Subject: Powered right hand for below-elbow amputees

Hello,

We fit arm prostheses in a group of clinics. Many of our adult wearers want a hand with separately moving fingers and cannot pay for the ones on the market. We would like you to design a myoelectric right hand for us. We expect to fit 150 a year, and parts and assembly should cost no more than €1,800 a hand.

It should pass for an adult hand: at most 215 mm from the wrist unit to the fingertips, at most 100 mm across the palm without the thumb, and under 500 g.

Each finger and the thumb must answer its own command, and the thumb must also move across the palm under power. Wearers want to hold a 66 mm drinks can, pinch with thumb and two fingers, hold a key against the index finger, carry a 3 kg shopping bag on hooked fingers, and lift a full half-litre bottle with the fingertips. A grip must hold when the battery runs out. Closing from flat may take 2.5 s. The wearer should see how hard the hand grips.

Thumbs get knocked on door frames, and that must not strip the drive. Our technicians must be able to change a finger with hand tools.

The hand screws onto a standard 1/2-20 UNF wrist stud, up to 10 mm long. Our socket holds the 7.4 V battery, two muscle sensors and a vibration motor. Its cable ends in an 8-pole M8 connector to IEC 61076-2-104, which we plug in after screwing the hand on. It carries ground, battery, both muscle signals, the vibration signal and a serial line.

The hand is worn all day, with sweat, dust and crumbs, but not in water.

Regards,
Purchasing, upper-limb clinics

# The design

**Six motors inside a hand**

Five digits that answer separately, plus a thumb that crosses the palm, make six driven axes. One large motor with a differential would save money, but it cannot move one finger alone. Motors in the forearm with cables would take room in a socket that differs for every wearer. Motors in the fingers do not fit: the small linear servos I can buy are 36.5 mm long, and a first finger segment has only 38 mm between its joints.

So the finger servos stand in the palm. Each is 15 by 21.5 mm in section. Laid flat, four with 0.2 mm of clearance a side and five 2.4 mm walls take 99.6 mm, the whole width allowed. On edge they take 73.6 mm, and the fingers can stand about 21.5 mm apart. The servos end 37 to 45 mm above the wrist face, which leaves the heel for the thumb's swing drive and the control board.

The servo gives 50 N at stall and 10 mm/s over 20 mm of stroke, and its lead screw locks itself. That answers the flat battery without a brake. Gearing it down to half the speed would double the pull, but closing would take 3.9 s.

**One rod closes two joints**

The rod pulls a drag link pinned to the first segment, and 19.5 mm of travel turns the knuckle through 90 degrees. A longer arm would need more stroke than the servo has. The drag link leans, so in a fist nearly 30 N pushes the rod sideways. Two acetal shoes on the rod's pin take that in tracks in the knuckle housing.

The middle joint needs no motor. A tendon could bend it, but would need a spring strong enough to open it. I use a crossed link from the knuckle housing to the fingertip segment, which pushes as well as pulls. It is 1.5 mm spring steel. A light torsion spring only takes up the pins' play. The last joint becomes a fixed bend of 20 degrees.

With the finger straight, the servo's arm is 9.8 mm, so the knuckle gets 50 N x 9.8 mm = 0.49 N m. The pad moves about 125 mm per radian of knuckle, so it presses with 3.9 N before friction. That is modest, and a larger servo would not fit the finger spacing.

The bag puts 7.4 N on each first segment. At a lever of 27.5 mm that is 0.20 N m, or 22 N on the screw at its shortest arm of 9 mm.

A push on the pad of a finger bent by 20 degrees is harsher: 20 N x 120 mm / 9.0 mm is some 270 N in the drag link. Its 5.4 by 3 mm section, bowed by 1 mm, then sees 17 MPa of pull and 33 MPa of bending. That is all that printed nylon can bear, so the drag link is milled from 6061-T6 and anodised. A straight finger rests on a shoulder of its housing and spares the screw.

**A thumb that swings, bends and gets knocked**

The thumb swings about an upright pin beside the wrist's centre. A worm gearmotor directly on that axis would carry the thumb on an overhung 3 mm shaft: 10 N across the tip, at least 60 mm above it, is 226 MPa or more. Instead the motor lies in the palm and drives through a bought pair of mitre gears, while the thumb turns on a pin held at both ends.

Fully open, the pad is 84 mm from the axis. With 0.1 kg on it that asks 0.082 N m, and the thumb's own 60 g or so at about 40 mm adds 0.024. The motor gives 0.12 N m. Whether the 0.014 left covers friction in the gears and bushes isn't shown; it must be measured, and the motor geared lower if it doesn't.

The worm cannot be driven backwards, so a knock needs a way out. Two disc springs squeeze the pinion with 209 N between a plate on the hub and a screw's head. At a friction of 0.18 it slips at 209 x 0.18 x (4.2 + 3.0) mm = 0.27 N m, below the 0.35 N m that the gearbox bears. The thumb then runs to one of two stops in the palm. A magnet on the thumb's carrier gives its true angle, so a slip needs no reset.

A fifth linear servo bends the thumb through a bell crank. It hangs on a rear eye and swings, so its rod takes no side load. On its shortest arm it gives 0.49 N m, or 9 N at 54 mm.

**Nylon, and where it stops**

There are 13 different structural shapes. At an assumed €5,000 a mould, moulding them would add €433 to each of the first year's 150 hands, a quarter of the cost aim. I print them in PA12 powder, which needs no tooling and allows closed pockets and curved skins. Pin bores are reamed after printing. Aluminium would be stiffer, but the palm and back plate, about 105 g with their screws in nylon, would come to some 280 g and break the mass limit.

Metal goes where loads gather: stainless hinge pins, mostly hardened link pins, sintered bronze bushes for the swing, and a brass hub on which the steel pinion can slip. The fingertip pads and thumb cap are moulded in NBR rubber and bonded on over film force sensors. Simple two-plate moulds suit these small pieces.

**Wrist, wires and light**

An aluminium adapter inside the collar takes the stud. Bag and hand make about 4 N m at a level wrist. Three screws on the palm side alone would let the collar's back lift, so two more stand at the back, 30 mm from the far edge, with 67 N each. The M8 plug points out of the collar's back, where it can be coupled after the hand is screwed on.

Six stalled motors draw 5 x 0.45 + 0.4 = 2.65 A at 6 V, and the LED ring adds 0.33 A. Two plug pins per pole carry 1.5 A each. In each finger the sensor wires pass behind the middle pin and in front of the knuckle pin, so their changes of length largely cancel. A ring of LEDs on the back shows the grip force. Both boards are to be varnished against sweat.

**Fingers that lift out**

Each finger is built with its servo as one module. Its collar drops into a cradle from the back, and a rubber cushion on the back plate presses it into a vee. The plug goes in first, then the thumb on its pin, the swing drive, wrist adapter, board, fingers and back plate. To change a finger, a technician undoes five screws, lifts the plate, unplugs the finger and lifts it out.

**Against the brief**

- Length: met, 192 mm of 215. Palm width: met, about 88 mm of 100. Mass: 420 g by estimate, to be weighed.
- Separate digits and powered thumb: met, six drives.
- Closing: met, 2.0 s of 2.5. With the thumb beside the palm, the index finger stops on its base at 82 degrees.
- Can, pinch and key grips: the ranges are meant for them; the gap for a 66 mm can is to be worked out in the model, and all three tested with real objects.
- 3 kg bag: 22 N on a screw that drives 50 N if the fingers share it evenly, but 90 N if one takes it all. The screw's static holding load is not published, so to be tested up to that.
- Half-litre bottle: the thumb's 9 N against the fingers, at a friction of 0.5 on both sides, holds 9 N against about 5 N. To be tested.
- Grip without current: the screws and the worm lock themselves; to be tested with the bag.
- Visible grip force: met for grips with the fingertips and thumb tip. A bag hooked on the first segments does not load the sensors. Showing it would take a further sensor and wires in each finger: do the clinics want that?
- Knocked thumb: not met yet. Across the palm the clutch protects the gears up to a friction of 0.23; the 0.18 is a handbook value, so the slip torque must be tested, and the springs eased if it is too high. A knock that bends the thumb goes into its servo's screw, which has no release. Before any hand goes to a wearer, the bend drive needs a tested overload coupling that holds the servo's 50 N and yields below what the screw bears, a load still to be measured; the thumb's base may grow for it.
- Finger change with hand tools: met.
- Stud: met; the thread takes 10 mm of stud. Cable: eight poles as asked, their order to be agreed with the clinics. Supply: not shown. The plug's current with a low battery and the converter's loss must be worked out against its 3 A; above that, the controller must stagger the motors.
- Sweat and dust: stainless pins and varnished boards serve this, but the joints are unsealed, and the clutch's springs and screw and the gear's spacer ring, in the open gear window, must become stainless. To be tested in wear.
- Cost: not costed; parts and assembly must be priced against the €1,800. Printing without moulds, one servo family for all digits and catalogue gears serve it.

Some weak spots stay open. The fingertips are weak when straight: is 3.9 N, or about 3.5 N after friction, enough for the clinics? The fingers have no overload release, so a blow on a bent finger goes into its screw: 20 N on the pad puts some 270 N there. They too need an overload coupling. A finger locked without current is freed by feeding 7.4 V and an opening signal to the wrist plug, or by undoing its drag link's pin with a stub key, once any finger on its thumb side is out of the way. That is no help to a wearer caught on a handrail, or to someone whose hand is in the grip, so I cannot accept it. No hand may go to a wearer until every digit has a tested catch that the wearer's other hand can open without tools or current and that neither a full bag nor the servo's 50 N can trip; it will take room in the palm and thumb. The model still lacks these catches, the overload couplings and any sensors for a bag on the first segments. I estimate that 50 N sideways on the open thumb brings its nylon arm close to its strength, so the arm must be thickened, and arms that no wearer will get must be loaded that way before release.

design.py (build123d, millimetres) builds the pieces and their assembly, and ends with product, the parts list, where each made piece names the folder of its shop programs. Its other words: bodies: what moves as one, the first standing still; joins: how the copies of a body hold; joints: a tree, each at 0 in the pose drawn; holds_by: the pair that keeps a setting, or hand, or load; flexible: thin and springy; stops: copies that meet at the end of a range; loops: pins that close a linkage; couples: gears, screws, belts and cables; springs: their two ends; order: each copy with the way it comes from, and how far; show: about six seconds of the product at work; stands: false if it is held, hung or bolted down; mounted: what a wall, door or bench holds; part_of: the larger machine; yearly: how many are made in a year; spec: the ratings, loads, sizes and flows of such a product; drives: what moves each axis; tools: tool points with their payload; harnesses: wires and cables with their ends, holds and runs, cut to length; tolerances: datums, sizes and fits that matter, by piece. Part 1 of 3:

FILE: design.py
"""Myoelectric prosthetic right hand: four finger modules, a swinging thumb, six drives."""
import functools
import math

from build123d import *

# Z runs from the wrist rim to the fingertips and the palm faces -Y.
# In a digit's own frame X is the hinge axis, +Y its back and Z its length; pins are given as (y, z).

# ---- Fits and fasteners
GAP = 0.25  # a side, between printed faces that move
SLIDE = 0.3  # a side, in a printed track
SEAT = 0.2  # a side, round what lies in a printed pocket
LEAD_IN = 0.3
HINGE_D = 3.0  # reamed bore of the main hinges
HINGE_PIN_D = 2.95
HINGE_HEAD_D, HINGE_HEAD_H = 6.0, 1.2
HINGE_SOCKET, HINGE_SOCKET_DEPTH = 1.5, 1.2
LOBE_D, LOBE_CORE, LOBE_DEPTH = 2.8, 2.05, 0.7  # six-lobe socket 10 to ISO 10664, in the thumb's pin
HINGE_THREAD, HINGE_THREAD_DEPTH, HINGE_DRILL_DEPTH = 2.0, 5.0, 6.0
M2_CORE, M2_PITCH = 1.6, 0.4
DOWEL_D = 2.0
KNURL_D = 2.1  # one end of each dowel bites into the nylon
DOWEL_POSITION = 0.04  # zone of each hole of a pair of locating dowels, held by the jig's bushes
DOWEL_PRESS, DOWEL_TIGHT, DOWEL_RUN = 1.95, 2.0, 2.05  # bores that grip a plain dowel, that grip its knurl, and that turn on it
LINK_HEAD_D, LINK_HEAD_H, LINK_KEY = 3.4, 0.9, 1.3  # the link pins that show are binding posts, with a socket head at each end
LINK_THREAD, LINK_PITCH, LINK_SCREW_L, LINK_THREAD_DEPTH = 1.2, 0.25, 2.0, 2.6  # it ends inside the cheek, short of the shear plane
DOWEL_RECESS_D = LINK_HEAD_D + 2 * SEAT
CAP_SCREWS = {1.6: (3.0, 1.5, 1.8), 2: (3.8, 1.5, 2.2), 2.5: (4.5, 2.0, 2.9)}  # ISO 4762: head, key, clearance hole
COARSE_HOLES = {1.6: 2.0, 2: 2.4, 2.5: 3.1}  # ISO 273 coarse, but medium for M2, where dowels or pegs locate one print on another
INSERT_WALL = 0.5

# ---- Linear servo: 6 V, 20 stroke, potentiometer inside; origin on the rod's axis at the nose
SERVO_L, SERVO_W, SERVO_DEPTH = 36.5, 15.0, 21.5
SERVO_NOSE = 10.0
SERVO_MOTOR_L, SERVO_MOTOR_DEPTH = 23.0, 13.5
SERVO_FLANGE, SERVO_FLANGE_REACH = 2.5, 3.5
SERVO_EYE, SERVO_EYE_W, SERVO_EYE_PIN_L, SERVO_EYE_SEAT = 2.7, 3.0, 12, 3.1  # the thumb's unit hangs on an eye under its case
SERVO_BACK = SERVO_DEPTH - SERVO_NOSE / 2
SERVO_LEAD_Y = 13.0
ROD_W, ROD_L, ROD_TONGUE, ROD_EYE_R, ROD_NECK = 5.2, 32.0, 2.2, 2.2, 4.8

# ---- Finger linkage, from the knuckle axis
MIDDLE_JOINT = 38.0
DRAG_PIN = (-4.5, 16.2)
ROD_PIN = (-9.0, 2.5)
GROUND_PIN = (2.0, 7.3)
COUPLER_PIN = (-4.0, 7.5)  # from the middle joint
COUPLER_EYE = (COUPLER_PIN[0], MIDDLE_JOINT + COUPLER_PIN[1])
COUPLER_KNEES = [(-0.3, 28.0), (-4.3, 37.2)]  # behind the drag link's eye, then before the spring
FINGER_RANGE = 90
ROD_OUT = 22.3  # rod pin above the servo's nose, finger straight
LINK_W, LINK_T, EYE_R = 5.4, 3.0, 2.4
SHEET_T = 1.5
COUPLER_SHANK, COUPLER_EYE_R = 2.4, 2.3
DRAG_BOW = 1.0  # clears the palm's edge in a fist
DRAG_FORK_W, DRAG_FORK_TOP, DRAG_FILLET = 2.5, ROD_EYE_R + GAP, 1.6
SLOT_W = LINK_W + 2 * GAP
TONGUE_W = 10.6
FORK_W = TONGUE_W + 2 * GAP
KNUCKLE_SPAN, MIDDLE_SPAN, THUMB_SPAN = 16.2, 14.2, 18.0  # between the heads of a hinge pin
LINK_SPAN, THUMB_LINK_SPAN = 13, 14  # between the heads of a link pin
SERVO_DOWEL_L, GROUND_DOWEL_L, ROD_DOWEL_L = 14, 10, 8
SHOE_L, SHOE_W, SHOE_T = 5.0, 4.4, 1.2  # on the ends of the rod's pin; they run in the cheeks and keep the side thrust off the rod
SPRING_WIRE, SPRING_R, SPRING_TURNS, SPRING_PITCH, SPRING_LEG = 0.5, 2.5, 9, 0.55, 9.0  # it fills its slot
SPRING_X = -SPRING_TURNS * SPRING_PITCH / 2
SPRING_PRELOAD = 65  # takes up the play of the link's pins: 4.6 N mm straight, twice the tip's weight; 11 N mm and 970 MPa in a fist
ARBOR_D, ARBOR_L = 4.0, 5.5

# ---- Knuckle housing
KNUCKLE_R = 14.0
KNUCKLE_FRONT, KNUCKLE_BACK, CHEEK_FRONT = -15.6, 11.3, -13.3
STOP_Z, STOP_W = 10.5, 7.0  # shoulder behind the knuckle: a push on the straight finger ends here, not in the servo
NECK_W, NECK_TOP = 14.0, -9.8
COLLAR_W, COLLAR_BOTTOM, COLLAR_TOP = 18.4, -39.0, -27.0
SERVO_TOP = ROD_PIN[1] - ROD_OUT
BUFFER_D, BUFFER_L, BUFFER_SQUEEZE = 5.0, 5.5, 0.35  # holds the servo up against its shoulder over the print's scatter
SERVO_DOWEL = (ROD_PIN[0] + (SERVO_NOSE + BUFFER_D) / 2 + 0.1, SERVO_TOP - SERVO_FLANGE - BUFFER_D / 2 + BUFFER_SQUEEZE)  # under the servo's flange
CUSHION_W, CUSHION_L, CUSHION_T, CUSHION_SQUEEZE, CUSHION_Z = 10.0, 7.0, 3.0, 0.6, -17.0  # presses a knuckle into its vee with 48 N
CUSHION_SHORE = 40  # Shore A; a harder sheet would overload the seats of the back screws
MIDDLE_R, MIDDLE_TONGUE_R = 7.8, 5.7
PALMAR_WALL_TOP = 31.0

# Digit sections: z, half width, front, back, half width of the front flat and of the back flat, softness of the edges
PROXIMAL_ROWS = [(-9.1, 6.8, -1.6, 1.6, 6, 6, 0.3), (-8.1, 7.8, -4.3, 4.3, 6.3, 6, 0.3), (-6, 8.7, -6.9, 6.9, 6.8, 5.8, 0.27), (-3, 9.2, -8.6, 8.7, 7.2, 5.4, 0.23),
                 (1, 9.4, -9.1, 10.4, 7.4, 4.8, 0.2), (8, 9.3, -9.1, 12, 7.3, 4, 0.17), (18, 8.3, -9.1, 11, 6.4, 3.6, 0.15), (27, 7.8, -9.8, 9.6, 5.5, 3.3, 0.15),
                 (45, 7.4, -9.4, 7.4, 4.8, 3, 0.15)]
DISTAL_ROOT_ROWS = [(-7.7, 7, -1.5, 1.5, 6.1, 6, 0.3), (-6.7, 7.6, -4, 4, 6.3, 5.8, 0.3), (-4.5, 8.1, -6.4, 6.4, 6.6, 5, 0.26), (-1, 8.4, -7.7, 8.3, 6.8, 4.6, 0.22),
                    (4, 8.4, -8, 8.6, 6.8, 3.9, 0.2), (13, 8, -7.9, 7.6, 6.2, 3, 0.22)]
DISTAL_TIP_ROWS = [(-22, 7.5, -8.6, 4.8, 5.2, 2.7, 0.32), (-16, 7.4, -10.2, 3, 5.2, 2.7, 0.4), (-10, 7.2, -12.3, 0.6, 5.2, 2.6, 0.46)]  # z from the tip
TIP_DOME = 10.0
TIP_BEND = 20  # fixed, in place of a last joint
TIP_Y = -7.5
DISTAL_WALL = 2.4

# Pad and the force sensor under it
PAD_W, PAD_L, PAD_BASE, PAD_DOME = 11.8, 20.0, 1.2, 2.6
PAD_SEAT = (-10.1, -11.9)  # middle of its back, z from the tip
SENSOR_D, SENSOR_T, SENSOR_TAIL, SENSOR_TAIL_W = 7.6, 0.3, 12.0, 6.4  # FSR 400 Short; the tail from the disc's middle
SENSOR_TAB, SENSOR_TAB_W, SENSOR_PITCH = 3.0, 0.8, 2.54
SENSOR_Y = 1.0  # from the pad's middle toward the tip
PUCK_D, PAD_RELIEF = 4.6, 0.8  # the pad is bonded by its rim and bears on the film through a puck
WIRE_HOLE_D = 4.0  # also lets the powder out
GRIP_D, GRIP_BORE, GRIP_L = 4.1, 1.3, 4.0  # silicone tube, as it sits on the wires at each side of a joint

# Fingers: x and z of the knuckle, fan, turn about its length, distal length, top of the joint's window
FINGERS = {"Index": (31.7, 101.0, 1.7, -3.5, 53, 13.0), "Middle": (10.0, 100.0, -0.6, 1, 52, 11.0),
           "Ring": (-11.5, 97.5, -2.2, 4, 50, 10.2), "Little": (-33.2, 93.5, -2.6, 6, 44.5, 10.0)}

# ---- Palm. Sections: z, left, right, front, back, fullness of the front and of the back (2 is an ellipse)
PALM_ROWS = [(0, -24.2, 24.2, -21, 21, 2, 2), (4, -24.2, 24.2, -21, 21, 2, 2), (6.5, -24.8, 24.5, -21, 21, 2, 2), (9, -26.3, 25.8, -21, 21, 2.2, 2.1),
             (11.5, -29.4, 28.3, -20.9, 20.9, 2.6, 2.4), (14.5, -33, 31.5, -20.8, 20.7, 3.1, 2.7), (19.5, -38, 35.5, -20.5, 20.3, 3.9, 3.2),
             (25, -40.8, 38.5, -20.1, 19.8, 4.6, 3.7), (30, -41.9, 40.5, -19.7, 19.4, 5.2, 4.1), (43, -43, 42.5, -18.6, 18.6, 6.5, 4.6),
             (62, -44.1, 43.5, -18, 18, 8.5, 5), (75, -44.5, 43.6, -18, 17.2, 9, 5.8), (104, -44.5, 43.1, -18, 14.6, 9, 8)]
WALL = 2.4
SPLIT_Y, SPLIT_Z = 8.0, 12.5  # seam of the back plate
ROOM_BOTTOM, ROOM_TOP = SPLIT_Z, 51.0
CROWN = [(-47, 88.8), (-21, 93), (0, 96.5), (21, 97.6), (46, 95.4)]  # upper edge at y = 0
CROWN_SLOPE = 0.21  # it rises toward the back
SCALLOP_Z, SCALLOP_W, SCALLOP_R = -9.5, 19.6, 4.5
RIBS = [(80.5, -8.7, 36.8), (70.5, -35.5, 35.5), (61.2, -38.7, 36.8), (51.6, -37.2, 33), (41.4, -37, 4.5), (30.6, -36, 2.4), (20.2, -29.3, 4.5)]  # z, from, to
RIB_W, RIB_H = 3.4, 0.8
WINDOW_X, WINDOW_BOTTOM, WINDOW_TOP, WINDOW_R = 12.1, 12.6, 42.4, 2.5
WINDOW_BACK, LINER_T = -3.2, 1.5
GROMMET_AT, GROMMET_HOLE, GROMMET_BORE, GROMMET_D = (25.5, 31.5), 5.0, 3.0, 8.0  # the thumb's wires pass the liner here
BEAD_W, BEAD_H, BEAD_DEPTH, BEAD_OFFSET = 5.8, 1.2, 2.0, 2.0
FLANK_HOLES, FLANK_HOLE_D = [(-13.0, -22.5), (-3.0, -36.5)], 3.4  # in both flanks, in the outer fingers' frames
BACK_SCREWS = [(20.8, 84), (-0.5, 83), (-21.6, 78.5), (36, 38), (-35, 31)]  # x, z
BACK_SCREW_SEAT = SPLIT_Y + 2.4
BACK_PEGS, PEG_D, PEG_L = [(35, 31.5), (-34.3, 24.5)], 3.0, 3.0  # locate the back plate
PEG_SLOT_L = 3.8  # the second peg stands in a slot that points at the first, as the two prints shrink differently

# LED ring and its hexagonal bezel; radii are over the corners
RING_Z, RING_Y = 53.0, 18.0
RING_OUT_R, RING_IN_R, RING_T = 20.0, 12.2, 1.0
BEZEL_FOOT, BEZEL_TOP = (33.5, 15.8), (23.0, 21.3)  # radius, y
LENS_T, LENS_LAP = 1.0, 1.4  # clear cover, bonded all round on a ledge at each side of the ring
RING_WIRE_Z, RING_WIRE_PITCH = -16.0, 3.6  # its wire pads, from the ring's middle

# ---- Wrist
WRIST_SCREW_Z, WRIST_THREAD_DEPTH, WRIST_DRILL_DEPTH = 5.4, 4.2, 5.0
WRIST_SCREW_ANGLE = 36  # from the middle of the palm side
WRIST_BACK_ANGLE = 135  # a pair that holds the collar's back down under a load toward the palm
WRIST_SCREWS = [0, -WRIST_SCREW_ANGLE, WRIST_SCREW_ANGLE, -WRIST_BACK_ANGLE, WRIST_BACK_ANGLE]
ADAPTER_D, ADAPTER_H, ADAPTER_PROUD = 35.0, 11.0, 0.3  # it fills the collar, and its face, not the nylon rim, seats on the wrist unit
STUD_D, STUD_PITCH, STUD_CHAMFER = 12.7, 1.27, 0.4  # 1/2-20 UNF, the thread of prosthetic hands and wrists; it takes 10 of the wrist unit's stud
KEY_W, KEY_Y, KEY_BOTTOM = 15.0, 14.0, 2.5  # inside the collar's back: it clocks the adapter, takes its torque and holds the plug's nut
NOTCH_W, NOTCH_Y, NOTCH_FLOOR, NOTCH_R = KEY_W + 2 * SEAT, 10.0, 1.2, 3.5  # in the adapter, for the key and the plug's leads
LEAD_SLOT_W, LEAD_SLOT_L = 5.0, 10.0  # in the palm's floor, over the notch
PLUG_D, PLUG_HEX, PLUG_HEX_H, PLUG_NOSE, PLUG_TAIL = 8.0, 10.0, 2.0, 6.3, 4.5  # M8 panel plug to IEC 61076-2-104
PLUG_Y, PLUG_Z, PLUG_PANEL = 20.2, 6.6, 2.0

# ---- Control board
BOARD_Y, BOARD_T = 1.5, 1.2
BOARD_AT = (-4.0, 27.0)  # x, z of its origin
BOARD_OUTLINE = [(-30.5, 18), (-28, 15), (-13, 15), (-13, 33.7), (-1, 33.7), (-1, 20.5), (5, 20.5), (5, 15), (26, 15), (30.5, 19.5), (30.5, 28.5), (21.5, 28.5),
                 (21.5, 42), (13.5, 42), (13.5, 39.5), (-19, 39.5), (-19, 35.5), (-30.5, 35.5)]  # it straddles the swing motor
BOARD_SCREWS = [(-27.5, 32.5), (-16.2, 17.9), (8.2, 36.6), (8.2, 17.9)]  # two on the palm, two on the swing bracket
POST_D = 5.6
SWING_SENSOR = (17.5, 38.6)  # under the board, behind the magnet
SOCKETS = {"battery": ("J1", -24.2, 19), "index": ("J2", 16.4, 31.3), "middle": ("J3", 4, 24.5), "ring": ("J4", -17.8, 30.4), "little": ("J5", -25.8, 25),
           "thumb": ("J6", 25.2, 22.5), "swing": ("J7", 2.2, 36), "signals": ("J8", 16, 18), "lights": ("J9", 17.4, 38.6)}  # reference, x, z
BATTERY_NETS, SIGNAL_NETS = ["GND", "GND", "VBAT", "VBAT"], ["SERIAL", "HAPTIC", "EMG1", "EMG2"]
SWING_NETS, RING_NETS = ["MOTOR_A", "MOTOR_B"], ["LED", "VLED", "GND"]

# ---- Thumb swing
SWING_AXIS = (20.5, -11.5)
SWING_POSE = 42  # out of the palm's plane
SWING_RANGE, OPPOSED = [0, 72], 48  # opposed, the thumb stands midway between index and middle finger
BEVEL_MODULE, BEVEL_TEETH, BEVEL_FACE, BEVEL_BACKLASH = 1.0, 14, 4.0, 0.15
BEVEL_Z = 27.0  # apex of the mitre pair
PINION_BACK, GEAR_BACK = 7.3, 10.0  # from the apex
PINION_BORE, GEAR_HUB_D = 5.0, 8.0
GEAR_ARM_R, GEAR_ARM_W, GEAR_ARM_PIN = 5.5, 5.0, 12.3  # welded round the driven gear's hub and pinned in the carrier
# Slip clutch: two disc springs squeeze the pinion between the serrated plate and a screw's head. 209 N x 0.18 x (4.2 + 3.0) = 0.27 N m,
# over twice the running torque and under the 0.35 that the worm wheel bears; a knock swings the thumb to one of its stops.
PLATE_D, PLATE_T, PLATE_TEETH, PLATE_MODULE, PLATE_FLATS = 10.5, 1.2, 33, 0.3, 4.05
DISC_D, DISC_BORE, DISC_T, DISC_FREE, DISC_SQUEEZE = 10.0, 5.2, 0.4, 0.7, 0.45  # DIN 2093 B 10; the squeeze is that of the pair
DISC_STACK = 2 * DISC_FREE - DISC_SQUEEZE
CLUTCH_THREAD, CLUTCH_PITCH, CLUTCH_SCREW_L, CLUTCH_HEAD_D, CLUTCH_HEAD_H = 2.5, 0.45, 5, 7.0, 0.9  # it seats on the spigot's end
PINION_T = 2.6  # through its bore
HUB_D, HUB_L = 10.5, 1.0  # the flange behind the springs
HUB_SPIGOT_D, HUB_SPIGOT_L = 4.95, DISC_STACK + PLATE_T + PINION_T  # the pinion can turn on it
HUB_FLATS, HUB_FLATS_FOOT = 4.0, 0.7  # they drive the plate
HUB_BORE_L, HUB_PILOT_D, HUB_PILOT_L = 8.6, 2.8, 9.3
JOURNAL_D, JOURNAL_SEAT, JOURNAL_L, BEARING_L = 7.95, 8.0, 10.0, 5.5  # the hub runs in the bracket and keeps the tooth load off the motor
SET_SCREW_D, SET_SCREW_L, SET_SCREW_Z = 3.0, 3.0, -8.5
MOTOR_W, MOTOR_H, MOTOR_SHAFT_D, MOTOR_SHAFT_L, MOTOR_FLAT = 12, 10, 3, 10, 1.0  # N20 worm gearmotor
GEARBOX_L, MOTOR_CAN_L, MOTOR_SCREWS = 18, 15, [(-4.2, -5.5), (4.2, -5.5)]
MOTOR_X, MOTOR_PLATE = -2.0, 1.6
MESH_TRAVEL = 3.0  # the drive slides this far into mesh
BRACKET_SCREWS, BRACKET_DOWELS, BRACKET_EAR = [(1.5, 37.4), (1.5, 16.6)], [(-4, 37.4), (-4, 16.6)], 2.0
LOCATING_DOWEL_L, BRACKET_DOWEL_L, BRACKET_DOWEL_DEPTH = 8, 6, 4.5
MAGNET_D, MAGNET_T, MAGNET_R, MAGNET_Z = 4.0, 2.0, 7.2, 39.0  # the control board reads the swing from it
SWING_PIN_L, SWING_PIN_Z, SWING_PIN_SEAT, ROOF_TOP = 40, 12.0, 3.05, 48.4
CLIP_Z, CLIP_T, CLIP_GROOVE_D, CLIP_GROOVE_W = 49.5, 0.6, 2.3, 0.65  # groove to DIN 6799
PEDESTAL_D = 6.2
SHIM_D, SHIM_T, BUSH_PROUD = 6.0, 0.5, 0.3  # DIN 988; the gear's bush stands proud and runs on it, and its thickness sets the mesh
BUSH_D, BUSH_SEAT, BUSH_L, GEAR_BUSH_L = 6.0, 5.95, 4.0, 6.0
GEAR_FOOT = BEVEL_Z - GEAR_BACK
THRUST_Z = GEAR_FOOT - BUSH_PROUD
SPACER_T = 1.0  # DIN 988, in the gear's dish: the carrier stands on it, and it on the bush
COLUMN_BOTTOM = THRUST_Z + GEAR_BUSH_L + SPACER_T
CARRIER_W, CARRIER_END, BARREL_R, BARREL_BOTTOM, COLUMN_R = 8.0, 15.2, 5.0, 35.9, 3.3
ROOT_FOOT, ROOT_END = 19.0, 20.2  # the arm runs on at its full width through the base's wall, as far as the servo's pocket
LUG_T, LUG_H, LUG_SPAN = 6.0, 5.0, (7.5, 12.5)  # the swing's outer stop
CARRIER_WIRE_Z = 33.0

# ---- Thumb, from the swing axis
THUMB_PIVOT = (43.5, 66.0)
THUMB_RANGE = [-50, 20]  # open, it takes in a drinks can
THUMB_LINK_PIN = (-6.0, 17.0)
THUMB_ROD_PIN, THUMB_SERVO_EYE = (-12.5, 0.0), (-22.5, -46.6)  # from the pivot; the servo swings on its eye, so its rod takes no side load
THUMB_FORK_W, THUMB_FORK_ROOT, THUMB_FORK_H = 8.4, 7.0, 5.0  # the crank's wide end, round the rod's pin
THUMB_TONGUE_W, THUMB_TONGUE_R, THUMB_CROWN_R, THUMB_CHEEK_R, THUMB_RECESS_R = 14.0, 10.2, 13.1, 10.0, 14.0
THUMB_BACK_EDGE = 12
THUMB_SCREWS = [(49.3, 49.5), (42.6, 25.6), (24.4, 61.2), (18.0, 47.5)]
THUMB_SCREW_SEAT = 3.2
SHELL_DOWELS = [(48.0, 38.5), (20.0, 53.5)]  # bring the two halves of the hinge bore into line
CAP_Z, CAP_SKIRT, CAP_PLAY = 39.0, 4.0, 0.5  # the thumb's tip is a rubber cap, bonded by its skirt; its head rests on the sensor alone
CORE_W, CORE_FRONT, CORE_BACK, CORE_KNEE, CORE_BEND_R, CORE_TOP = 9.0, -1.8, 6.2, 44.5, 4.0, 52.2
CORE_SLOPE, THUMB_SENSOR_AT = 50, 4.0  # the sensor faces between the tip and the pulp
# Base sections: z, far side, near side, inner, outer, fullness inside and outside
THUMB_HEEL_ROWS = [(12.7, -6.5, 6.5, 17.5, 31, 2.6, 2.4), (14, -8.3, 8.3, 15.3, 37, 2.7, 2.5), (17, -10.2, 10.2, 14, 42.5, 2.8, 2.7), (20.5, -11.3, 11.3, 13.8, 46, 2.8, 2.8)]
THUMB_BASE_ROWS = [THUMB_HEEL_ROWS[-1], (31, -11.6, 11.6, 14, 49.8, 2.7, 2.85), (39, -11.8, 11.8, 14.2, 51.7, 2.6, 2.9), (46, -11.8, 11.8, 14.8, 52.9, 2.6, 3),
                   (54, -11.4, 11.4, 16.5, 53.8, 2.6, 3), (59, -11, 11, 19.2, 54, 2.5, 2.8), (64, -10.6, 10.6, 24.2, 54, 2.4, 2.6), (69, -10, 10, 31, 53, 2.6, 2.6), (78, -9.5, 9.5, 34, 52, 2.6, 2.6)]
THUMB_ROWS = [(-11, 10.4, -11.4, 14.4, 6, 5.5, 0.4), (2, 10.6, -11.6, 14.4, 6, 5.5, 0.4), (10, 10.4, -10.8, 14.4, 6, 5.5, 0.4), (17, 9.9, -9.8, 14, 5.8, 5.2, 0.4),
              (25, 9.1, -7.6, 12.8, 5.4, 4.6, 0.4), (32, 8.5, -5.8, 11.2, 5.4, 4.2, 0.4), (39, 8.2, -5.1, 9.9, 5.4, 4, 0.42), (48.7, 7.9, -4.5, 9.2, 5.4, 4, 0.46)]
THUMB_TIP_ROWS = [(51.5, 7.85, -3.9, 8.8, 5.6, 4.6, 0.46), (53.4, 7.6, -2.4, 8, 5.7, 5, 0.46), (54.7, 7.1, -0.3, 6.7, 5.6, 5.2, 0.46),
                  (55.4, 6.3, 1.7, 5, 5.3, 5.1, 0.46), (55.6, 5.4, 2.8, 3.8, 4.9, 4.9, 0.46)]  # level across, so that two fingers land on it

BOTTOM = (Align.CENTER, Align.CENTER, Align.MIN)
TOP = (Align.CENTER, Align.CENTER, Align.MAX)


# ================================================================ Shapes that several pieces use
def turned(point, angle):
    """A (y, z) point turned about X."""
    c, s = math.cos(math.radians(angle)), math.sin(math.radians(angle))
    return point[0] * c - point[1] * s, point[0] * s + point[1] * c


def even(rows, count):
    """Rows at even steps, on curves that pass through the given ones and never overshoot them."""
    steps = [math.hypot(b[0] - a[0], max(abs(v - u) for u, v in zip(a[1:5], b[1:5]))) for a, b in zip(rows, rows[1:])]
    rates = [[(v - u) / h for u, v in zip(a, b)] for a, b, h in zip(rows, rows[1:], steps)]
    slopes = [rates[0], *([2 * p * q / (p + q) if p * q > 0 else 0 for p, q in zip(a, b)] for a, b in zip(rates, rates[1:])), rates[-1]]
    out = [rows[0]]
    for i in range(1, count - 1):
        s, k = i * sum(steps) / (count - 1), 0
        while k < len(steps) - 1 and s > steps[k]:
            s, k = s - steps[k], k + 1
        t, h = s / steps[k], steps[k]
        out.append([(1 + 2 * t) * (1 - t) ** 2 * a + t * (1 - t) ** 2 * h * p + t * t * (3 - 2 * t) * b + t * t * (t - 1) * h * q
                    for a, b, p, q in zip(rows[k], rows[k + 1], slopes[k], slopes[k + 1])])
    return out + [rows[-1]]


def oval(z, x0, x1, y0, y1, front, back, count=32):
    """A section between an ellipse and a rectangle."""
    points = []
    for k in range(count):
        c, s = -math.cos(2 * math.pi * k / count), -math.sin(2 * math.pi * k / count)
        n = front if s < 0 else back
        r = (abs(c) ** n + abs(s) ** n) ** (-1 / n)
        points.append(Vector((x0 + x1 + (x1 - x0) * r * c) / 2, (y0 + y1 + (y1 - y0) * r * s) / 2, z))
    return Wire([Edge.make_spline(points, periodic=True, parameters=list(range(count + 1)))])


def faceted(z, half, y0, y1, front, back, soft):
    """A digit's section: flat front, back and sides, four slopes, and blended edges."""
    side = [(front, y0), (half, y0 + 0.26 * (y1 - y0)), (half, y1 - 0.33 * (y1 - y0)), (back, y1)]
    corners = [Vector(x, y, z) for x, y in side + [(-x, y) for x, y in side[::-1]]]
    edges = []
    for a, b, c in zip(corners[-1:] + corners, corners, corners[1:] + corners[:1]):
        edges += [Edge.make_line(a + (b - a) * soft, b + (a - b) * soft), Edge.make_bezier(b + (a - b) * soft, b, b + (c - b) * soft)]
    return Wire(edges)


def domed(rows, height, tip_y, fullness=2.4, lean=0):
    """Digit rows, closed over the last one by a dome that rises from tip_y and leans toward the palm."""
    z, half, y0, y1, front, back, soft = rows[-1]
    dome = []
    for f in (0.93, 0.8, 0.62, 0.4, 0.16):
        rise = height * (1 - f ** fullness) ** (1 / fullness)
        y = tip_y - rise * math.tan(math.radians(lean))
        dome.append((z + rise, half * f, y + (y0 - tip_y) * f, y + (y1 - tip_y) * f, front * f, back * f, soft))
    return rows + dome


def skin(section, rows, count):
    return Solid.make_loft([section(*row) for row in even(rows, count)])


def block(x, y, z, mode=Mode.ADD):
    """A box between pairs of limits, in the part being built."""
    with Locations((sum(x) / 2, sum(y) / 2, sum(z) / 2)):
        Box(abs(x[1] - x[0]), abs(y[1] - y[0]), abs(z[1] - z[0]), mode=mode)


def centred(width):
    return -width / 2, width / 2


def cross_hole(at, d):
    """A bore along X through the part being built."""
    with Locations((0, *at)):
        Cylinder(d / 2, 40, rotation=(0, 90, 0), mode=Mode.SUBTRACT)


def side_recesses(at, d, between, bore):
    """Spot faces on both sides for the ends of a pin, each with a lead-in to the bore."""
    for side in (1, -1):
        with Locations(Location((side * between / 2, *at), (0, side * 90, 0))):
            Cylinder(d / 2, 6, align=BOTTOM, mode=Mode.SUBTRACT)
            Cone(bore / 2 - 0.1, bore / 2 + LEAD_IN, LEAD_IN + 0.1, align=TOP, mode=Mode.SUBTRACT)


def from_back(x, y, z):
    """A place whose Z points out of the back of the hand."""
    return Location((x, y, z), (-90, 0, 0))


def outline(*points, mode=Mode.ADD):
    """A polygon through the points as they lie, in the sketch being built."""
    area = sum(a[0] * b[1] - b[0] * a[1] for a, b in zip(points, points[1:] + points[:1]))
    Polygon(*(points if area > 0 else points[::-1]), align=None, mode=mode)


def grip_seat(place, front, back):
    """A web across a slot, bored for a wire grip."""
    with Locations(place):
        block(centred(SLOT_W + 1), (front, back), centred(GRIP_L))
        Cylinder(WIRE_HOLE_D / 2, GRIP_L + 1, mode=Mode.SUBTRACT)


def servo_room(end_play=0.0):
    """The pocket for a linear servo."""
    bottom, half = -SERVO_L - end_play, SERVO_NOSE / 2 + SEAT
    with BuildPart() as room:
        with BuildSketch(Plane.XY.offset(bottom)):
            with Locations((0, SERVO_FLANGE_REACH / 2)):
                Rectangle(2 * half, 2 * half + SERVO_FLANGE_REACH)
            fillet(vertices().group_by(Axis.Y)[0], 2)
        extrude(amount=end_play - bottom)
        block(centred(SERVO_W + 2 * SEAT), (SERVO_BACK - SERVO_MOTOR_DEPTH - SEAT, SERVO_BACK + SEAT), (bottom, SERVO_MOTOR_L - SERVO_L + SEAT + end_play))
    return room.part


def link_bosses(at):
    """A boss on each wall of a slot, which leave the coupling link its lane on their pin."""
    for side in (1, -1):
        with Locations(across(at, side * (SHEET_T / 2 + GAP), side)):
            Cylinder(EYE_R - SEAT, SLOT_W / 2 - SHEET_T / 2, align=BOTTOM)


@functools.cache
def bevel_gear():
    """A straight mitre gear with 20 degree involute teeth; apex at the origin, back toward -Z, a tooth on +X."""
    m, pitch_r = BEVEL_MODULE, BEVEL_MODULE * BEVEL_TEETH / 2
    cone, lean = pitch_r * math.sqrt(2), math.sqrt(0.5)
    toe, base, root = 1 - BEVEL_FACE / cone, cone * math.cos(math.radians(20)), 1.25 * m * lean
    involute = lambda r: math.tan(math.acos(min(base / r, 1))) - math.acos(min(base / r, 1))
    half = lambda r: (math.pi * m - BEVEL_BACKLASH) / (4 * cone) + involute(cone) - involute(r)

    def on_flank(r, side, size):
        up = r * math.cos(half(r)) - cone
        return Vector(pitch_r + up * lean, side * r * math.sin(half(r)), up * lean - pitch_r) * size

    def profile(size):
        radii = [base + (cone + 0.9 * m - base) * k / 4 for k in range(5)]
        left, right = ([on_flank(r, side, size) for r in radii] for side in (1, -1))
        feet = [on_flank(cone - 1.7 * m, side, size) for side in (1, -1)]
        return Wire([Edge.make_line(feet[0], left[0]), Edge.make_spline(left), Edge.make_line(left[-1], right[-1]),
                     Edge.make_spline(right[::-1]), Edge.make_line(right[0], feet[1]), Edge.make_line(feet[1], feet[0])])

    with BuildPart() as gear:
        with BuildSketch(Plane.XZ):
            r, z = pitch_r - root, -pitch_r - root
            outline((0, z * toe), (r * toe, z * toe), (r, z), (r, z - 0.8), (0, z - 0.8))
        revolve(axis=Axis.Z)
        with PolarLocations(0, BEVEL_TEETH):
            add(Solid.make_loft([profile(0.995), profile(toe + 0.005)], ruled=True))
    return gear.part


# ================================================================ Places
def finger_place(name):
    x, z, fan, turn, *_ = FINGERS[name]
    return Pos(x, 0, z) * Rot(0, fan, 0) * Rot(0, 0, turn)


def pad_place(seat, tilt):
    """Z out of the pad, Y toward the digit's tip."""
    return Pos(0, *seat) * Rot(90 + tilt, 0, 0)


def finger_pad_place(name):
    return pad_place((PAD_SEAT[0], FINGERS[name][4] + PAD_SEAT[1]), TIP_BEND)


def across(at, x, way=1):
    """A place on a hinge line, Z along the line."""
    return Location((x, *at), (0, 90 * way, 0))


def link_place(low, high):
    return Pos(0, *low) * Rot(math.degrees(math.atan2(low[0] - high[0], high[1] - low[1])), 0, 0)


def wrist_screw_place(angle):
    """The middle screw is 5 long and the outer four are 6, as the collar is thicker there."""
    return Rot(0, 0, angle) * Location((0, -ADAPTER_D / 2 - (2.5 if angle else 1.5), WRIST_SCREW_Z), (90, 0, 0))


def thumb_servo_place(bend):
    """The thumb servo's nose at that bend: it points from its eye to the crank."""
    return Pos(0, *THUMB_PIVOT) * link_place(THUMB_SERVO_EYE, turned(THUMB_ROD_PIN, bend)) * Pos(0, 0, SERVO_EYE + SERVO_L)


def on_core_slope(along, above=0.0):
    """A (y, z) point over the slope of the thumb's core, from where its bend ends."""
    y, z = turned((-CORE_BEND_R - above, along), -CORE_SLOPE)
    return CORE_FRONT + CORE_BEND_R + y, CORE_KNEE + z


FINGER_SERVO = Pos(0, ROD_PIN[0], SERVO_TOP)
CUSHION = from_back(0, KNUCKLE_BACK - CUSHION_SQUEEZE, CUSHION_Z)
THUMB = Pos(*SWING_AXIS, 0) * Rot(0, 0, -90 - SWING_POSE)
THUMB_SERVO = thumb_servo_place(0)
THUMB_SENSOR = pad_place(on_core_slope(THUMB_SENSOR_AT), -CORE_SLOPE)
THUMB_TAIL_Z = CORE_KNEE + THUMB_SENSOR_AT + math.radians(CORE_SLOPE) * CORE_BEND_R - SENSOR_TAIL
WRIST_PLUG = Location((0, PLUG_Y, PLUG_Z), (90, 0, 0))
GROMMET = from_back(GROMMET_AT[0], WINDOW_BACK + LINER_T / 2, GROMMET_AT[1])
MAGNET = from_back(0, -MAGNET_R, MAGNET_Z)
MOTOR = Plane((MOTOR_X, SWING_AXIS[1], BEVEL_Z), x_dir=(0, 0, 1), z_dir=(1, 0, 0)).location  # its flat faces the front, its can the back
APEX = SWING_AXIS[0] - MOTOR_X  # from the motor's face
BEARING_X = SWING_AXIS[0] - PINION_BACK - PLATE_T - DISC_STACK - HUB_L - SEAT / 2  # the bracket's face behind the hub's flange
TIP_GRIP = Location((1.2, 3.8, 0), (9, 0, 0)) * Pos(0, 0, 13)
NECK_GRIP = Pos(0, 7.5, -21)
PHALANX_GRIP = Pos(0, 2, 18)
BASE_GRIP = THUMB_SERVO * Pos(0, 15, -6)
ARM_GRIP = from_back(-0.9, 11.5, CARRIER_WIRE_Z)


# ================================================================ Fingers
def make_knuckle():
    with BuildPart() as knuckle:
        with BuildSketch(Plane.YZ):  # the two cheeks and the hood between them
            Circle(KNUCKLE_R)
            with Locations((0, -KNUCKLE_R / 2)):
                Rectangle(2 * KNUCKLE_R, KNUCKLE_R)
            with Locations(((CHEEK_FRONT + KNUCKLE_BACK) / 2, 0)):
                Rectangle(KNUCKLE_BACK - CHEEK_FRONT, 3 * KNUCKLE_R, mode=Mode.INTERSECT)
            fillet(vertices().filter_by_position(Axis.Y, 2, 12), 5)
        extrude(amount=TONGUE_W / 2, both=True)
        fillet([e for f in knuckle.faces().filter_by(Axis.X) for e in f.edges() if e.center().Z > 1 - KNUCKLE_R], 1.2)
        with BuildSketch(Plane.XZ.offset(-KNUCKLE_BACK)):  # shoulder that stops the straight finger
            with Locations((0, STOP_Z)):
                Trapezoid(STOP_W + 2.4, 6, 78, align=(Align.CENTER, Align.MAX))
        extrude(amount=4)
        for width, z0, z1, front in ((NECK_W, COLLAR_TOP, NECK_TOP, 2.6), (COLLAR_W, COLLAR_BOTTOM, COLLAR_TOP, 4.4)):
            with BuildSketch(Plane.XY.offset(z0)):
                with Locations((0, (KNUCKLE_FRONT + KNUCKLE_BACK) / 2)):
                    Rectangle(width, KNUCKLE_BACK - KNUCKLE_FRONT)
                chamfer(vertices().group_by(Axis.Y)[0], front)  # the vee that centres it in the cradle
                fillet(vertices(), 1.5)
            extrude(amount=z1 - z0)
        with BuildSketch(Plane.YZ):  # slot for the rod and both links
            outline((-18, SERVO_TOP - 0.5), (-5, SERVO_TOP - 0.5), (-5, COLLAR_BOTTOM - 1), (9.6, COLLAR_BOTTOM - 1), (9.6, 7), (7.6, 9.8), (4.5, 11.6), (4.5, 16), (-18, 16))
        extrude(amount=SLOT_W / 2, both=True, mode=Mode.SUBTRACT)
        link_bosses(GROUND_PIN)
        with Locations((0, ROD_PIN[0])):
            block(centred(ROD_DOWEL_L + 2 * SLIDE), centred(SHOE_W + 2 * SLIDE), (SERVO_TOP - 1, ROD_PIN[1] + SHOE_L / 2 + 0.5), Mode.SUBTRACT)  # track of the shoes
        add(FINGER_SERVO * servo_room(), mode=Mode.SUBTRACT)
        block(centred(WIRE_HOLE_D), (5, 15), (COLLAR_BOTTOM, COLLAR_TOP - 2), Mode.SUBTRACT)  # way out for the sensor wires
        grip_seat(NECK_GRIP, -3.2, 3)
        cross_hole((0, 0), HINGE_D)
        cross_hole(GROUND_PIN, DOWEL_TIGHT)
        cross_hole(SERVO_DOWEL, DOWEL_TIGHT)
        for at, between, bore in (((0, 0), TONGUE_W, HINGE_D), (GROUND_PIN, TONGUE_W, DOWEL_TIGHT), (SERVO_DOWEL, NECK_W, DOWEL_TIGHT)):
            side_recesses(at, bore + 1, between, bore)
    return knuckle.part


def make_proximal():
    top = MIDDLE_JOINT
    with BuildPart() as proximal:
        add(skin(faceted, PROXIMAL_ROWS, 26))
        with BuildSketch(Plane.YZ):  # round tongue; the shoulder behind it stops the straight finger
            outline((13, top + 9), (13, top), (-4.9, top), (-4.9, PALMAR_WALL_TOP + 0.4), (-11, PALMAR_WALL_TOP - 0.4), (-11, top + 9))
            with Locations((0, top)):
                Circle(MIDDLE_TONGUE_R, mode=Mode.SUBTRACT)
        extrude(amount=12, both=True, mode=Mode.SUBTRACT)
        with BuildPart(mode=Mode.SUBTRACT) as fork:  # over the knuckle
            with BuildSketch(Plane.YZ):
                root = SLIDE - CHEEK_FRONT  # leaves 1.5 of wall under the drag link's pin
                Circle(KNUCKLE_R + SLIDE)
                outline((-16, -16), (16, -16), (16, STOP_Z), (0, STOP_Z), (0, root), (-16, root))
            extrude(amount=FORK_W / 2, both=True)
            fillet([e for f in fork.faces().filter_by(Axis.X) for e in f.edges() if e.center().Z > STOP_Z + 0.5], 1.2)
        for side in (1, -1):  # shoulders under the distal segment's cheeks
            with BuildSketch(Plane.YZ.offset(side * TONGUE_W / 2)):
                with Locations((0, top)):
                    Circle(MIDDLE_R + 0.7)
                outline((-12, top - MIDDLE_R - 1.4), (0, top - MIDDLE_R - 0.7), (7, top - 4.8), (12, top + 3), (12, top + 9), (-12, top + 9))
            extrude(amount=side * 6, mode=Mode.SUBTRACT)
        with BuildSketch(Plane.YZ):  # way for the links and the sensor wires
            eye_top = DRAG_PIN[1] + EYE_R + 0.4
            outline((-12, 5), (8.5, 5), (8.5, 13), (5.4, top - 4), (5.4, top - 1), (6, top), (6, top + 8), (-12, top + 8), (-12, top - 7), (-9.8, top - 8), (-8.7, top - 9), (-8.6, 25), (-7.2, eye_top), (-12, eye_top))
        extrude(amount=SLOT_W / 2, both=True, mode=Mode.SUBTRACT)
        block((SHEET_T / 2 + 0.4, SLOT_W / 2 + 0.5), (SPRING_R + SPRING_WIRE / 2, 7), (top - SPRING_LEG - 1, top - 6))  # ledge for the spring's leg
        cross_hole((0, 0), HINGE_D)
        side_recesses((0, 0), HINGE_HEAD_D + 2 * SEAT, KNUCKLE_SPAN, HINGE_D)
        cross_hole(DRAG_PIN, DOWEL_TIGHT)
        side_recesses(DRAG_PIN, DOWEL_RECESS_D, LINK_SPAN, DOWEL_TIGHT)
        cross_hole((0, top), HINGE_D)
        side_recesses((0, top), HINGE_D + 1, TONGUE_W, HINGE_D)
    return proximal.part

def distal_segment(name):
    length, window = FINGERS[name][4:]
    rows = DISTAL_ROOT_ROWS + [(length + z, *rest) for z, *rest in DISTAL_TIP_ROWS]
    hollow = [(z + (z < 15) * 2, DISTAL_WALL - half, half - DISTAL_WALL, y0 + DISTAL_WALL + 1 + 0.6 * (z > length - 12), y1 - DISTAL_WALL, 2.5, 2) for z, half, y0, y1, *_ in rows[5:]]
    with BuildPart() as distal:
        add(skin(faceted, domed(rows, TIP_DOME, TIP_Y, lean=TIP_BEND), 36))
        with BuildSketch(Plane.YZ):  # fork over the proximal tongue, and the window before the link
            Circle(MIDDLE_TONGUE_R + 0.5)
            outline((-12, -10), (12, -10), (12, GAP), (0, GAP), (0, 5.4), (-4.8, 5.4), (-4.8, window), (-12, window))
            with Locations(COUPLER_PIN):
                Circle(EYE_R - SEAT / 2, mode=Mode.SUBTRACT)
        extrude(amount=FORK_W / 2, both=True, mode=Mode.SUBTRACT)
        with BuildSketch(Plane.YZ):  # slot for the link's eye; the spring's leg bears on its back
            with Locations(COUPLER_PIN):
                Circle(EYE_R + 0.4)
            back = SPRING_R + SPRING_WIRE / 2
            outline((-12, 0), (back, 0), (back, SPRING_LEG + 1), (-12, SPRING_LEG + 1))
        extrude(amount=SLOT_W / 2, both=True, mode=Mode.SUBTRACT)
        link_bosses(COUPLER_PIN)
        add(skin(functools.partial(oval, count=12), hollow, 7), mode=Mode.SUBTRACT)
        with Locations(TIP_GRIP * Pos(0, 0, 5)):
            Cylinder(WIRE_HOLE_D / 2, 18, align=TOP, mode=Mode.SUBTRACT)
        add(finger_pad_place(name) * pad_recess(), mode=Mode.SUBTRACT)
        cross_hole((0, 0), HINGE_D)
        side_recesses((0, 0), HINGE_HEAD_D + 2 * SEAT, MIDDLE_SPAN, HINGE_D)
        cross_hole(COUPLER_PIN, DOWEL_TIGHT)
        side_recesses(COUPLER_PIN, DOWEL_RECESS_D, LINK_SPAN, DOWEL_TIGHT)
    return distal.part


def make_index_distal():
    return distal_segment("Index")


def make_middle_distal():
    return distal_segment("Middle")


def make_ring_distal():
    return distal_segment("Ring")


def make_little_distal():
    return distal_segment("Little")


def make_drag_link():
    """Fork over the servo's rod at the origin, eye on the finger's pin above. 20 N on the pad is 266 N and 49 MPa here, a fifth of the alloy's yield."""
    length = math.dist(ROD_PIN, DRAG_PIN)
    with BuildPart() as link:
        with BuildSketch(Plane.YZ):
            SlotArc(Edge.make_three_point_arc((0, 0), (DRAG_BOW, 0.55 * length), (0, length)), LINK_T)
            with Locations((0, 0), (0, length)):
                Circle(EYE_R)
            outline((-EYE_R, 0), (0, 0), (0, 5.4), (-EYE_R, 4.6))  # hood over the rod's eye
            fillet([v for v in vertices() if 0 < v.Y < length and abs(v.X) < EYE_R - SEAT], DRAG_FILLET)
        extrude(amount=LINK_W / 2, both=True)
        block(centred(DRAG_FORK_W), (-5, 5), (-5, DRAG_FORK_TOP), Mode.SUBTRACT)
        cross_hole((0, 0), DOWEL_RUN)
        cross_hole((0, length), DOWEL_RUN)
    return link.part


def make_shoe():
    with BuildPart() as shoe:
        with BuildSketch():
            RectangleRounded(SHOE_L, SHOE_W, 0.6)
            Circle(DOWEL_PRESS / 2, mode=Mode.SUBTRACT)
        extrude(amount=SHOE_T)
    return shoe.part


def make_coupling_link():
    """Crossed follower from the knuckle to the distal segment, in the finger's frame; it pushes and pulls, so the servo holds the tip both ways."""
    with BuildPart() as link:
        with BuildSketch(Plane.YZ):
            with BuildLine(mode=Mode.PRIVATE) as spine:
                FilletPolyline(GROUND_PIN, *COUPLER_KNEES, COUPLER_EYE, radius=5)
            SlotArc(spine.wire(), COUPLER_SHANK)
            with Locations(GROUND_PIN, COUPLER_EYE):
                Circle(COUPLER_EYE_R)
        extrude(amount=SHEET_T / 2, both=True)
        cross_hole(GROUND_PIN, DOWEL_RUN)
        cross_hole(COUPLER_EYE, DOWEL_RUN)
    return link.part


def make_return_spring():
    length = SPRING_TURNS * SPRING_PITCH
    with BuildPart() as spring:
        with BuildSketch():
            with Locations((length / 2, -SPRING_R)):
                SlotCenterToCenter(length + 0.04, SPRING_WIRE + 0.02)
        revolve(axis=Axis.X)
        with Locations((0, SPRING_R, SPRING_LEG / 2), (length, SPRING_R, -SPRING_LEG / 2)):
            Cylinder(SPRING_WIRE / 2, SPRING_LEG)
    return spring.part


def make_spring_arbor():
    with BuildPart() as arbor:
        Cylinder(ARBOR_D / 2, ARBOR_L)
        Hole(HINGE_D / 2)
    return arbor.part


def make_pad():
    with BuildPart() as pad:
        with BuildSketch(Plane.XZ):
            with Locations((0, PAD_BASE)):
                Ellipse(PAD_W / 2, PAD_DOME)
                Rectangle(PAD_W, PAD_W, align=(Align.MIN, Align.MIN), mode=Mode.INTERSECT)
            Rectangle(PAD_W / 2, PAD_BASE, align=(Align.MIN, Align.MIN))
        revolve(axis=Axis.Z)
        scale(by=(1, PAD_L / PAD_W, 1))
        block(centred(SENSOR_TAIL_W + 2 * SEAT), (-PAD_L, SENSOR_Y), (0, PAD_RELIEF), Mode.SUBTRACT)
        with Locations((0, SENSOR_Y, PAD_RELIEF)):
            Cylinder(SENSOR_D / 2 + SEAT, PAD_RELIEF, align=TOP, mode=Mode.SUBTRACT)
            Cylinder(PUCK_D / 2, PAD_RELIEF - SENSOR_T, align=TOP)
    return pad.part


def pad_recess():
    """Flat seat of a pad and its sensor, and the slot through which the tail runs straight on into the hollow."""
    with BuildPart() as recess:
        with BuildSketch():
            Ellipse(PAD_W / 2 + 0.1, PAD_L / 2 + 0.1)
        extrude(amount=6)
        block(centred(SENSOR_TAIL_W + 3 * SEAT), (SENSOR_Y - SENSOR_TAIL - SENSOR_TAB - 1, -7), (-3, PAD_RELIEF))
    return recess.part


def make_cushion():
    with BuildPart() as cushion:
        with BuildSketch():
            RectangleRounded(CUSHION_W, CUSHION_L, 1)
        extrude(amount=CUSHION_T)
    return cushion.part


def lobe_socket(z):
    flute = 0.18 * LOBE_D
    with BuildSketch(Plane.XY.offset(z)) as socket:
        Circle(LOBE_D / 2)
        with PolarLocations(LOBE_CORE / 2 + flute, 6):
            Circle(flute, mode=Mode.SUBTRACT)
        fillet(vertices(), 0.2)
    return socket.sketch


def hinge_pin(grip, lobed=False):
    """Binding post: the head stands on z = 0, the far end is tapped M2."""
    r = HINGE_PIN_D / 2
    socket, core, depth = (lobe_socket(HINGE_HEAD_H), LOBE_CORE, LOBE_DEPTH) if lobed else (key_socket(HINGE_SOCKET, HINGE_HEAD_H), HINGE_SOCKET, HINGE_SOCKET_DEPTH)
    with BuildPart() as pin:
        with BuildSketch(Plane.XZ):
            outline((0, -grip), (r - 0.15, -grip), (r, LEAD_IN - grip), (r, 0), (HINGE_HEAD_D / 2, 0),
                    (HINGE_HEAD_D / 2, HINGE_HEAD_H - LEAD_IN), (HINGE_HEAD_D / 2 - LEAD_IN, HINGE_HEAD_H), (0, HINGE_HEAD_H))
        revolve(axis=Axis.Z)
        with Locations((0, 0, -grip)):
            Cylinder(HINGE_THREAD / 2, HINGE_THREAD_DEPTH, align=BOTTOM, mode=Mode.SUBTRACT)
            Cylinder(M2_CORE / 2, HINGE_DRILL_DEPTH, align=BOTTOM, mode=Mode.SUBTRACT)
        extrude(socket, amount=-depth, mode=Mode.SUBTRACT)
        with Locations((0, 0, HINGE_HEAD_H - depth)):
            Cone(0, core / 2 - 0.02, core / 5, align=TOP, mode=Mode.SUBTRACT)  # point of the pilot drill
    return pin.part


def make_knuckle_pin():
    return hinge_pin(KNUCKLE_SPAN)


def make_middle_pin():
    return hinge_pin(MIDDLE_SPAN)


def make_thumb_pin():
    return hinge_pin(THUMB_SPAN, lobed=True)


# ================================================================ Thumb
def thumb_knuckle(play=0.0):
    """The base's crowned tongue, over which the phalanx's back slides as the thumb opens."""
    half, r = THUMB_TONGUE_W / 2 + play, THUMB_TONGUE_R + play
    with BuildPart() as knuckle:
        with BuildSketch():
            with BuildLine():
                ThreePointArc((-half, r), (0, THUMB_CROWN_R + 2 * play), (half, r))
                Polyline((half, r), (half, 0), (-half, 0), (-half, r))
            make_face()
        revolve(axis=Axis.X)
    return knuckle.part


@functools.cache
def thumb_base():
    """Both shells as one body, hollowed for the servo."""
    y, z = THUMB_PIVOT
    section = functools.partial(oval, count=24)
    with BuildPart() as base:
        add(skin(section, THUMB_BASE_ROWS, 18))
        add(skin(section, THUMB_HEEL_ROWS, 8))
        with BuildSketch(Plane.YZ):  # side view, with the shoulder behind the hinge
            out, down = turned((30, 0), THUMB_BACK_EDGE + THUMB_RANGE[0] - 1)
            outline((0, 0), (y + out, 0), (y + out, z + down), (y, z), (y - 8, z + 3), (0, z + 3))
        extrude(amount=15, both=True, mode=Mode.INTERSECT)
        for side in (1, -1):  # recesses for the phalanx's cheeks
            with BuildSketch(Plane.YZ.offset(side * THUMB_TONGUE_W / 2)):
                with Locations(THUMB_PIVOT):
                    Circle(THUMB_RECESS_R)
                    with Locations((8.4, 0)):
                        Rectangle(20, 40, align=(Align.MIN, Align.CENTER), mode=Mode.SUBTRACT)
                    Circle(THUMB_CHEEK_R + 0.4)
                outline((y - 20, z + 3), (y - 12, z - 4), (y + 12, z - 1.5), (y + 12, z + 15), (y - 20, z + 15))
            extrude(amount=side * 8, mode=Mode.SUBTRACT)
        add(Pos(0, y, z) * Rot(90, 0, 0) * thumb_knuckle())
        eye = -SERVO_L - SERVO_EYE
        for lean in (-2.8, 0.6):  # the servo's swing
            add(THUMB_SERVO * Pos(0, 0, eye) * Rot(lean, 0, 0) * Pos(0, 0, -eye) * servo_room(0.4), mode=Mode.SUBTRACT)
        with Locations(THUMB_SERVO):
            block(centred(ROD_W + 1.2), (-ROD_W / 2 - 0.6, 6), (-1, 8), Mode.SUBTRACT)  # the rod
            block(centred(SERVO_EYE_W + 2 * SEAT), centred(2 * SERVO_EYE + 1), (eye - SERVO_EYE - 0.5, -SERVO_L + 1), Mode.SUBTRACT)
            block(centred(SERVO_W - 1), (6, SERVO_BACK + 1.5), (-14, -6), Mode.SUBTRACT)  # room for the wires' slack
            block((-SERVO_W / 2 - 0.9, -SERVO_NOSE / 2 - 0.1), (-1.8, 7), (-SERVO_L - 3, -7), Mode.SUBTRACT)  # wire way beside the nose
            with Locations(across((0, eye), -SERVO_NOSE / 2, -1)):
                Cylinder(SERVO_EYE - SLIDE, 3.5, align=BOTTOM)  # the seat of the servo's pin runs on into it
            with Locations(across((0, eye), 0)):
                Cylinder(SERVO_EYE_SEAT / 2, SERVO_EYE_PIN_L + 2 * SEAT, mode=Mode.SUBTRACT)
            block((-5.5, 2.5), (3, SERVO_LEAD_Y - 2), (-SERVO_L - 3.4, -SERVO_L + 1), Mode.SUBTRACT)  # under the servo's lead
            block(centred(5), (6, SERVO_LEAD_Y + 1), (-SERVO_L - 3.4, -SERVO_L + 1), Mode.SUBTRACT)
        with BuildSketch(Plane.YZ):  # slot for the link and the sensor wires
            outline((y - 14, z - 3), (y - 5, z - 18), (y + 1, z - 20), (y + 7.5, z - 6), (y + 10.4, z), (y + 10.4, z + 5), (y + 20, z + 15), (y - 16, z + 15), (y - 15.6, z))
        extrude(amount=SLOT_W / 2, both=True, mode=Mode.SUBTRACT)
        with BuildSketch(Plane.YZ):  # wider where the crank's fork swings
            with Locations(THUMB_PIVOT):
                Circle(EYE_R + SLIDE - THUMB_ROD_PIN[0])
                Circle(THUMB_FORK_ROOT - SLIDE, mode=Mode.SUBTRACT)
                outline((0, 0), (0, 20), (-20, 20), turned((-20, 0), THUMB_RANGE[1] + 20), mode=Mode.INTERSECT)
        extrude(amount=THUMB_FORK_W / 2 + SLIDE, both=True, mode=Mode.SUBTRACT)
        grip_seat(BASE_GRIP, -3.2, 7)
        for at in SHELL_DOWELS:
            with Locations(across(at, 0)):
                Cylinder(DOWEL_TIGHT / 2, LOCATING_DOWEL_L + 1, mode=Mode.SUBTRACT)
        cross_hole(THUMB_PIVOT, HINGE_D)
        side_recesses(THUMB_PIVOT, HINGE_D + 1, THUMB_TONGUE_W, HINGE_D)
    return base.part


def make_thumb_carrier():
    """Swing arm and the far shell of the thumb's base in one piece."""
    top, half, end = WINDOW_TOP - GAP, CARRIER_W / 2, CARRIER_END
    with BuildPart() as carrier:
        add(thumb_base())
        split(bisect_by=Plane.YZ, keep=Keep.BOTTOM)
        with Locations(THUMB.inverse() * Pos(36, SWING_AXIS[1] - 1.1, WINDOW_TOP + BEAD_OFFSET)):
            Cylinder(7, 30, rotation=(0, 90, 0), mode=Mode.SUBTRACT)  # clears the window's bead
        with BuildSketch(Plane.YZ):  # the arm reaches round the gear
            outline((0, top), (0, BEVEL_Z - 0.5), (12.6, BEVEL_Z - 0.5), (12.6, GEAR_FOOT + 6.5), (9.5, GEAR_FOOT + 6.5), (9.5, GEAR_FOOT),
                    (4.1, GEAR_FOOT), (4.1, WINDOW_BOTTOM + 1), (end, WINDOW_BOTTOM + 1), (end, ROOT_FOOT), (ROOT_END, top))
        extrude(amount=half, both=True)
        with BuildSketch(Plane.XY.offset(BEVEL_Z - 0.5)):  # it tapers to a round column to pass the pinion
            outline((-0.7, -1), (half + 0.2, end), (half + 0.2, -1))
            outline((-0.5, -1), (-half - 1, 3.5), (-half - 1, -1))
        extrude(amount=BARREL_BOTTOM - BEVEL_Z + 0.5, mode=Mode.SUBTRACT)
        with BuildSketch(Plane.XY.offset(WINDOW_BOTTOM)):  # the lower arm tapers to the pedestal
            outline((0.5, 0), (0.5, 4.1), (half + 0.5, 8.5), (half + 0.5, 0))
        extrude(amount=GEAR_FOOT - WINDOW_BOTTOM, mode=Mode.SUBTRACT)
        block(centred(GEAR_ARM_W + SEAT), (9, end), (GEAR_FOOT, GEAR_FOOT + SHEET_T + SEAT), Mode.SUBTRACT)  # the gear's arm
        with Locations((0, GEAR_ARM_PIN, WINDOW_BOTTOM + 1)):
            Cylinder(DOWEL_TIGHT / 2, LOCATING_DOWEL_L + SEAT, align=BOTTOM, mode=Mode.SUBTRACT)
        with Locations((0, 0, top)):
            Cylinder(BARREL_R, top - BARREL_BOTTOM, align=TOP)
            Cylinder(COLUMN_R, top - COLUMN_BOTTOM, align=TOP)
        block(centred(MAGNET_D + 2.2), (-MAGNET_R, 0), (BARREL_BOTTOM, top))
        with Locations(MAGNET):
            Cylinder(MAGNET_D / 2 + 0.05, MAGNET_T, align=BOTTOM, mode=Mode.SUBTRACT)
        Cylinder(SWING_PIN_SEAT / 2, 2 * top + 1, mode=Mode.SUBTRACT)
        with Locations((0, 0, top)):
            Cylinder(BUSH_SEAT / 2, BUSH_L, align=TOP, mode=Mode.SUBTRACT)
            Cone(BUSH_D / 2 - 0.1, BUSH_D / 2 + LEAD_IN, LEAD_IN + 0.1, align=TOP, mode=Mode.SUBTRACT)
            with Locations((0, 0, -BUSH_L)):
                Cone(0, BUSH_SEAT / 2 - 0.1, 0.3 * BUSH_SEAT, align=TOP, mode=Mode.SUBTRACT)  # drill point
        with BuildSketch(Plane.XY.offset(CARRIER_WIRE_Z)):  # the wires leave along the back of the arm
            outline((-8, 23), (-6.3, 17), (-2, 13.5), (-2, 9.5), (-6, 6), (-6, 0), (-3, 0), (-0.8, 6), (0, 10), (0, 14), (-2, 23))
        extrude(amount=1.6, both=True, mode=Mode.SUBTRACT)
        with Locations(ARM_GRIP * Pos(0, 0, -GRIP_L / 2)):
            Cylinder(WIRE_HOLE_D / 2, 12, align=BOTTOM, mode=Mode.SUBTRACT)
        with Locations(*[across(at, 0) for at in THUMB_SCREWS]):
            Cylinder(0.8 + INSERT_WALL, 3.6, align=TOP, mode=Mode.SUBTRACT)
    return carrier.part


def make_thumb_cover():
    with BuildPart() as cover:
        add(thumb_base())
        split(bisect_by=Plane.YZ, keep=Keep.TOP)
        with BuildSketch(Plane.YZ):  # lies round the swing arm and its root
            end = CARRIER_END + SEAT
            outline((0, 0), (end, 0), (end, GEAR_FOOT), (ROOT_END + 2 * GAP, WINDOW_TOP), (0, WINDOW_TOP))
        extrude(amount=CARRIER_W / 2 + SEAT, both=True, mode=Mode.SUBTRACT)
        with Locations(*[across(at, 0) for at in SHELL_DOWELS]):  # it slides onto the carrier's dowels
            Cylinder(DOWEL_RUN / 2, LOCATING_DOWEL_L + 1, mode=Mode.SUBTRACT)
        with Locations(*[across(at, THUMB_SCREW_SEAT) for at in THUMB_SCREWS]):
            screw_seat(1.6, coarse=True)
    return cover.part


@functools.cache
def thumb_skin():
    return skin(faceted, THUMB_ROWS + THUMB_TIP_ROWS, 44)
